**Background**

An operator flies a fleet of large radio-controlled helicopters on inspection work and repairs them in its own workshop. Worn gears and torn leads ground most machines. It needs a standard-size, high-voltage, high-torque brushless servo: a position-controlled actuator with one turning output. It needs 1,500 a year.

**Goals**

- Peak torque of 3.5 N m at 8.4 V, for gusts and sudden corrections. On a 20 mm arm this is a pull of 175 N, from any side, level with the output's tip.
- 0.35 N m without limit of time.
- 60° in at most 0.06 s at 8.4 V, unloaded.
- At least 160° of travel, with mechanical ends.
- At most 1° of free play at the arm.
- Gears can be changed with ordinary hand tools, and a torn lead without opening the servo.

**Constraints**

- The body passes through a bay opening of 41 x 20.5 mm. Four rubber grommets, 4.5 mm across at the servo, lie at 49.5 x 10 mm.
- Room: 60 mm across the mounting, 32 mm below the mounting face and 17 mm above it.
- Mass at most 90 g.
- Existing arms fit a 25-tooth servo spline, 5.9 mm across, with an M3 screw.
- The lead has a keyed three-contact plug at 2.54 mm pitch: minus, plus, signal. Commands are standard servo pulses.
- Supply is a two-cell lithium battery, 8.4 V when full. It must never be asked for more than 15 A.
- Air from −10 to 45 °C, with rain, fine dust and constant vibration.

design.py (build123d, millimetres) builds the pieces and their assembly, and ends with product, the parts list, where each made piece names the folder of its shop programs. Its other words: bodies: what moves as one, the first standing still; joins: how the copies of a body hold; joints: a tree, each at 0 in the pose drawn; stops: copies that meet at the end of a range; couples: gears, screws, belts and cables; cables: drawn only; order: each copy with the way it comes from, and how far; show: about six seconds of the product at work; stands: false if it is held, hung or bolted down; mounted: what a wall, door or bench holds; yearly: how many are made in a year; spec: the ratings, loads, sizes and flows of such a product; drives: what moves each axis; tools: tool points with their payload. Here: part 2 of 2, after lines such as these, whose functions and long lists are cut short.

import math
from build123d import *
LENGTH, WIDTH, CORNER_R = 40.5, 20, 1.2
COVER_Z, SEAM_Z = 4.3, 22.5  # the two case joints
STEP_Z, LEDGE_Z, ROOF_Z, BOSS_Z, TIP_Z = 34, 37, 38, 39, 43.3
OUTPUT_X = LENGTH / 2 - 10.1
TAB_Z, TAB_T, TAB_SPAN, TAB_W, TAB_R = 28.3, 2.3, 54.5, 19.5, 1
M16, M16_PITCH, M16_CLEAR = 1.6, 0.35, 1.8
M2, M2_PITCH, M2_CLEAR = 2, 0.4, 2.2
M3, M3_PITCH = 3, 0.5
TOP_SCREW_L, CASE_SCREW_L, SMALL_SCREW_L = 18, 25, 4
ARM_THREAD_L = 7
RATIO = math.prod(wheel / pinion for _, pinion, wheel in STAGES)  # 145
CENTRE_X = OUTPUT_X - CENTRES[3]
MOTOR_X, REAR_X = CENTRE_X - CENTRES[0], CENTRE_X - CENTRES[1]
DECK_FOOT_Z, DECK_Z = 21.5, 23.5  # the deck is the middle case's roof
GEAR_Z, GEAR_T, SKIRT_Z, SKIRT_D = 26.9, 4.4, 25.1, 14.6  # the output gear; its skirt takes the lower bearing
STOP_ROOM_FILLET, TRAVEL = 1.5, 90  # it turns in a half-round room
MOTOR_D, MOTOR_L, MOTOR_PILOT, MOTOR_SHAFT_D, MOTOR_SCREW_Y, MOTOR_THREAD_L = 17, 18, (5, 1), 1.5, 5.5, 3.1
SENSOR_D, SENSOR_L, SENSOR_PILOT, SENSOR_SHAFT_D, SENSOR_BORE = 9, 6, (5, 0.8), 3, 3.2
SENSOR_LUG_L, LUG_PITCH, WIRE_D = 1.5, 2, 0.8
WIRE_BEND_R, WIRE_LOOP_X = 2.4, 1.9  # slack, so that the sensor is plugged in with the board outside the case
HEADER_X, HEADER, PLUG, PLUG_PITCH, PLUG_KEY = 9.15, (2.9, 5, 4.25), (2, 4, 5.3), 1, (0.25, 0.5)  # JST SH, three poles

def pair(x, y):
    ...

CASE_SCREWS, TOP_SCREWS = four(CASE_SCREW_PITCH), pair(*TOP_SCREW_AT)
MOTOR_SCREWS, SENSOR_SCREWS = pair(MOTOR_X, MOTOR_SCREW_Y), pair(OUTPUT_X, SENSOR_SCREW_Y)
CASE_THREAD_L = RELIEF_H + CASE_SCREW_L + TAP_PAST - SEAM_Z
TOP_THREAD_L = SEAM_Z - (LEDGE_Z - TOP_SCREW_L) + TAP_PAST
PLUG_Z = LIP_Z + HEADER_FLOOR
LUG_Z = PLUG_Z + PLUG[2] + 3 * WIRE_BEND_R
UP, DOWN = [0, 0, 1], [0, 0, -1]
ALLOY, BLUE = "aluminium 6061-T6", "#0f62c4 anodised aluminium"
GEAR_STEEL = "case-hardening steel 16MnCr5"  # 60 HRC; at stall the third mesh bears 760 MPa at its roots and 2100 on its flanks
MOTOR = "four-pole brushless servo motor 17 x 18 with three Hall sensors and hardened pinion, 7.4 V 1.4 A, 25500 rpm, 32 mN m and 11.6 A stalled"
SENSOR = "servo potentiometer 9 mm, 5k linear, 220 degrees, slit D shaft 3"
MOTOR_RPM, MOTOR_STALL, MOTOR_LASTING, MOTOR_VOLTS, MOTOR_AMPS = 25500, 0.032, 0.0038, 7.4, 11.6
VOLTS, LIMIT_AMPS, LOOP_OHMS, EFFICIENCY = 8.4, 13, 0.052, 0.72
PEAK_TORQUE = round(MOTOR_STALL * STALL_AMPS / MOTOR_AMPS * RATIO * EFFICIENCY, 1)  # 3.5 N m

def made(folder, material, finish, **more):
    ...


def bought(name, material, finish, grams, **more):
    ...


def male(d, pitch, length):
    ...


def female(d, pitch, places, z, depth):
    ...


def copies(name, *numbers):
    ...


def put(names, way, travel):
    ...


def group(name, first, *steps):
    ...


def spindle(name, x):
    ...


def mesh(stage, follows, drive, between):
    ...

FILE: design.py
def sensor_wire(k, colour):
    """From the lug, round a loop beside the motor, down into the plug."""
    top, lug_y, plug_y, out, back = PLUG_Z + PLUG[2], k * LUG_PITCH, k * PLUG_PITCH, [-1, 0, 0], [1, 0, 0]
    way = [([OUTPUT_X - SENSOR_D / 2 - SENSOR_LUG_L, lug_y, LUG_Z], out), ([WIRE_LOOP_X, lug_y, LUG_Z], out),
           ([WIRE_LOOP_X - WIRE_BEND_R, lug_y, LUG_Z - WIRE_BEND_R], DOWN), ([WIRE_LOOP_X, lug_y, top + WIRE_BEND_R], back),
           ([HEADER_X - WIRE_BEND_R, plug_y, top + WIRE_BEND_R], back), ([HEADER_X, plug_y, top], DOWN)]
    return {"d": WIRE_D, "finish": f"{colour} plastic", "through": [["case", place, heading] for place, heading in way]}


product = {
    "name": "Brushless high-torque RC servo",
    "yearly": 1500,
    "pieces": {
        "Top case": made("top_case", ALLOY, BLUE, threads=female(M2, M2_PITCH, CASE_SCREWS, 0, CASE_THREAD_L)),
        "Middle case": made("middle_case", ALLOY, "#1d1e21 anodised aluminium", threads=female(M2, M2_PITCH, TOP_SCREWS, SEAM_Z - COVER_Z, -TOP_THREAD_L)
                            + female(M16, M16_PITCH, SENSOR_SCREWS, DECK_Z - COVER_Z, DECK_FOOT_Z - DECK_Z)),
        "Bottom cover": made("bottom_cover", ALLOY, BLUE),
        "Output shaft": made("output_shaft", "stainless steel 420", "stainless steel", threads=female(M3, M3_PITCH, [(0, 0)], TIP_Z - SKIRT_Z, -ARM_THREAD_L)),
        "First wheel": made("first_wheel", GEAR_STEEL, "steel"),
        "Second wheel": made("second_wheel", GEAR_STEEL, "steel"),
        "Third wheel": made("third_wheel", GEAR_STEEL, "steel"),
        "First pinion": made("first_pinion", GEAR_STEEL, "steel"),
        "Second pinion": made("second_pinion", GEAR_STEEL, "steel"),
        "Third pinion": made("third_pinion", GEAR_STEEL, "steel"),
        "Centre pin": made("centre_pin", "bearing steel 100Cr6", "steel"),
        "Pin bush": made("pin_bush", "phosphor bronze", "bronze"),
        "Control board": made("control_board", "FR4", "green"),
        "Label": made("label", "PET", "black plastic"),
        "Insulating film": made("insulating_film", "PET", "clear"),
        "Thermal pad": made("thermal_pad", "silicone", "grey rubber"),
        "Motor": bought(MOTOR, "steel", "nickel", 13, threads=female(M16, M16_PITCH, pair(0, MOTOR_SCREW_Y), 0, -MOTOR_THREAD_L)),
        "Motor rotor": bought(MOTOR, "steel", "steel", 4),
        "Motor pinion": bought(MOTOR, "stainless steel", "steel", 0.05),
        "Potentiometer": bought(SENSOR, "PBT", "black plastic", 1.2),
        "Potentiometer shaft": bought(SENSOR, "brass", "brass", 0.8),
        "Sensor socket": bought("JST SH header BM03B-SRSS-TB, 3 pins at 1.0, keyed, upright", "PA9T", "white plastic", 0.08),
        "Sensor plug": bought("JST SH plug SHR-03V-S, 3 pins at 1.0, keyed", "PBT", "white plastic", 0.04),
        "Lead socket": bought("servo lead socket, 3 gold pins at 2.54, keyed, right angle, 5 A lasting and 15 A for 1 s", "PA6", "black plastic", 0.5),
        "Upper inner ring": bought("ball bearing 686 open, 6 x 13 x 3.5", "bearing steel", "steel", 0.45),
        "Upper outer ring": bought("ball bearing 686 open, 6 x 13 x 3.5", "bearing steel", "steel", 1.45),
        "Lower inner ring": bought("ball bearing 5 x 13 x 4, shielded, cageless, at least 1.3 times the balls of a 695ZZ, 559 N static", "bearing steel", "steel", 0.45),
        "Lower outer ring": bought("ball bearing 5 x 13 x 4, shielded, cageless, at least 1.3 times the balls of a 695ZZ, 559 N static", "bearing steel", "steel", 1.85),
        "Top screw": bought("button head socket screw M2 x 18, class 10.9", "steel", "blackened steel", 0.45, threads=male(M2, M2_PITCH, TOP_SCREW_L)),
        "Case screw": bought("low head socket screw M2 x 25, head 3.8 x 0.9, class 10.9", "steel", "blackened steel", 0.6, threads=male(M2, M2_PITCH, CASE_SCREW_L)),
        "Small screw": {"bought": "ISO4762 M1.6x4"},
        "Case seal": bought("O-ring 30 x 0.6, NBR 70", "rubber NBR", "black rubber", 0.04),
        "Shaft seal": bought("O-ring 6 x 0.6, NBR 70", "rubber NBR", "black rubber", 0.008),
        "Screw seal": bought("O-ring 2 x 0.5, NBR 70", "rubber NBR", "black rubber", 0.002),
    },
    "bodies": {
        "case": ["Middle case-1"],
        "output": ["Output shaft-1", "Upper inner ring-1", "Lower outer ring-1", "Potentiometer shaft-1"],
        "third gear": ["Third wheel-1", "Third pinion-1"],
        "second gear": ["Second wheel-1", "Second pinion-1"],
        "first gear": ["First wheel-1", "First pinion-1"],
        "rotor": ["Motor rotor-1", "Motor pinion-1"],
    },
    "joins": [
        ["First pinion-1", "First wheel-1", "press"],
        ["Second pinion-1", "Second wheel-1", "press"],
        ["Third pinion-1", "Third wheel-1", "press"],
        ["Lower outer ring-1", "Output shaft-1", "press"],
        ["Upper outer ring-1", "Top case-1", "press"],
        *[[name, "Middle case-1", "press"] for name in copies("Pin bush", 1, 2)],
        *[[name, "Top case-1", "press"] for name in copies("Pin bush", 3, 4)],
        ["Motor-1", "Control board-1", "solder"],
        ["Lead socket-1", "Control board-1", "solder"],
        ["Lead socket-1", "Middle case-1", "glue"],
        ["Sensor socket-1", "Control board-1", "solder"],
        ["Sensor plug-1", "Sensor socket-1", "press"],
        ["Label-1", "Top case-1", "glue"],
        ["Insulating film-1", "Motor-1", "glue"],
        ["Thermal pad-1", "Bottom cover-1", "glue"],
    ],
    "joints": [
        {"name": "output", "type": "hinge", "on": "case", "moves": "output", "at": [OUTPUT_X, 0, BOSS_Z], "axis": UP, "range": [-TRAVEL, TRAVEL]},
        spindle("third gear", CENTRE_X),
        spindle("second gear", REAR_X),
        spindle("first gear", CENTRE_X),
        spindle("rotor", MOTOR_X),
    ],
    "stops": [{"joint": "output", "at": end, "between": ["Output shaft-1", "Top case-1"]} for end in (-TRAVEL, TRAVEL)],
    "couples": [
        mesh(3, "third gear", "output", ["Third pinion-1", "Output shaft-1"]),
        mesh(2, "second gear", "third gear", ["Second pinion-1", "Third wheel-1"]),
        mesh(1, "first gear", "second gear", ["First pinion-1", "Second wheel-1"]),
        mesh(0, "rotor", "first gear", ["Motor pinion-1", "First wheel-1"]),
    ],
    "drives": [{"joint": "output", "by": ["Motor-1", "Motor rotor-1"], "rated": round(MOTOR_LASTING * RATIO * EFFICIENCY, 1), "peak": PEAK_TORQUE,
                "speed": round(MOTOR_RPM * 6 * VOLTS / MOTOR_VOLTS / RATIO), "brake": False}],
    # The payload is the stall pull across a 20 mm arm, which comes loose in the box, and no weight on the spline
    "tools": [{"on": "Output shaft-1", "at": [OUTPUT_X, 0, TIP_Z], "payload_kg": 17.8}],
    # Rails: VBAT, 4.5 to 8.5 V, 1.4 A lasting and 13 A for 0.4 s, from the receiver's battery through the lead socket (J1), the shunt R15 and the board's inner planes;
    #   +3V3, 150 mA, from the regulator U2, for the controller U1, the current amplifier U3, the Hall sensors and the potentiometer.
    # Motor: three half bridges (Q1 to Q6, 60 A or more each) feed its phase pins, and its Hall pins go to U1; all eight are soldered through the board (M1).
    # Potentiometer: ground, wiper and +3V3 by the three wires below and their plug (J2), to the 12-bit converter of U1.
    # Command: the lead socket's signal pin, to a timer of U1; the lead plugs in, and comes loose in the box. There is no brake or stop button.
    # Current: U3 reads the shunt, and U1's comparator ends each pulse at 13 A, in a reversal too. From that current U1 keeps a heat model of the winding,
    #   which holds it under 90 C: full current for 0.4 s, then 3 A, and 1.4 A after a stall of 5 s.
    # Inrush: all capacitors charge through R16, 1 ohm in the plus line, until U1 finds their voltage steady and bridges it with Q7, 2 milliohms;
    #   only then does it drive the motor. In the minus line, R16 would lift the board's ground over the receiver's and drive current through the signal pin.
    # U1 shuts the bridge off under 4 V, over 9 V, and at 85 C on the thermistor RT1.
    "cables": [sensor_wire(k, colour) for k, colour in ((-1, "black"), (0, "white"), (1, "red"))],
    # Teeth, bores, journals and the open bearing get 0.15 g of lithium EP grease with MoS2 as they go in.
    "order": [
        group("first gear", ["First wheel-1"], put("First pinion-1", UP, 4)),
        group("second gear", ["Second wheel-1"], put("Second pinion-1", UP, 6)),
        group("third gear", ["Third wheel-1"], put("Third pinion-1", DOWN, 5)),
        group("motor", ["Motor-1", "Motor rotor-1", "Motor pinion-1"], put("Insulating film-1", DOWN, 4)),
        group("output", ["Output shaft-1"], put(["Lower inner ring-1", "Lower outer ring-1"], DOWN, 6)),
        group("top", ["Top case-1"],
              put(copies("Pin bush", 3, 4), DOWN, 16),
              put("Shaft seal-1", DOWN, 18),
              put(["Upper inner ring-1", "Upper outer ring-1"], DOWN, 18)),
        group("board", ["Control board-1"], put("Sensor socket-1", UP, 4), put("Sensor plug-1", UP, 6)),
        group("cover", ["Bottom cover-1"], put("Thermal pad-1", UP, 6)),
        {"put": ["Middle case-1"]},
        put(copies("Pin bush", 1, 2), UP, 9),
        put("@first gear", [0, 1, 0], 20),
        put("Centre pin-1", UP, 10),
        put("@motor", DOWN, 26),
        put(copies("Small screw", 1, 2), UP, 18),
        put(["Potentiometer-1", "Potentiometer shaft-1"], DOWN, 34),
        put(copies("Small screw", 3, 4), DOWN, 24),
        {"put": ["Lead socket-1"], "path": [[-3.6, 0, 0], [0, 0, -10]]},
        put("Case seal-1", UP, 16),
        put("@second gear", UP, 14),
        put("@output", UP, 12),
        put("@third gear", UP, 24),
        put("@top", UP, 24),
        put(copies("Top screw", 1, 2), UP, 26),  # a ring of their threadlocker under each head seals its hole
        put("@board", DOWN, 10),
        put("Case seal-2", DOWN, 5),
        put("@cover", DOWN, 6),
        put(copies("Screw seal", 1, 2, 3, 4), DOWN, 4),
        put(copies("Case screw", 1, 2, 3, 4), DOWN, 30),
        put("Label-1", UP, 8),
    ],
    "show": [
        {"move": {"output": 45}, "seconds": 0.8},
        {"move": {"output": -45}, "seconds": 1.2},
        {"move": {"output": TRAVEL - 5}, "seconds": 1.4},
        {"move": {"output": 5 - TRAVEL}, "seconds": 1.6},
        {"move": {"output": 0}, "seconds": 1},
    ],
    "stands": False,
    "mounted": ["Top case-1"],
    "spec": {
        "size": [TAB_SPAN, WIDTH, TIP_Z],
        "grams": 78.5,
        "volts": VOLTS,
        "loads": [{"joint": "output", "newton_metres": PEAK_TORQUE}],
    },
}
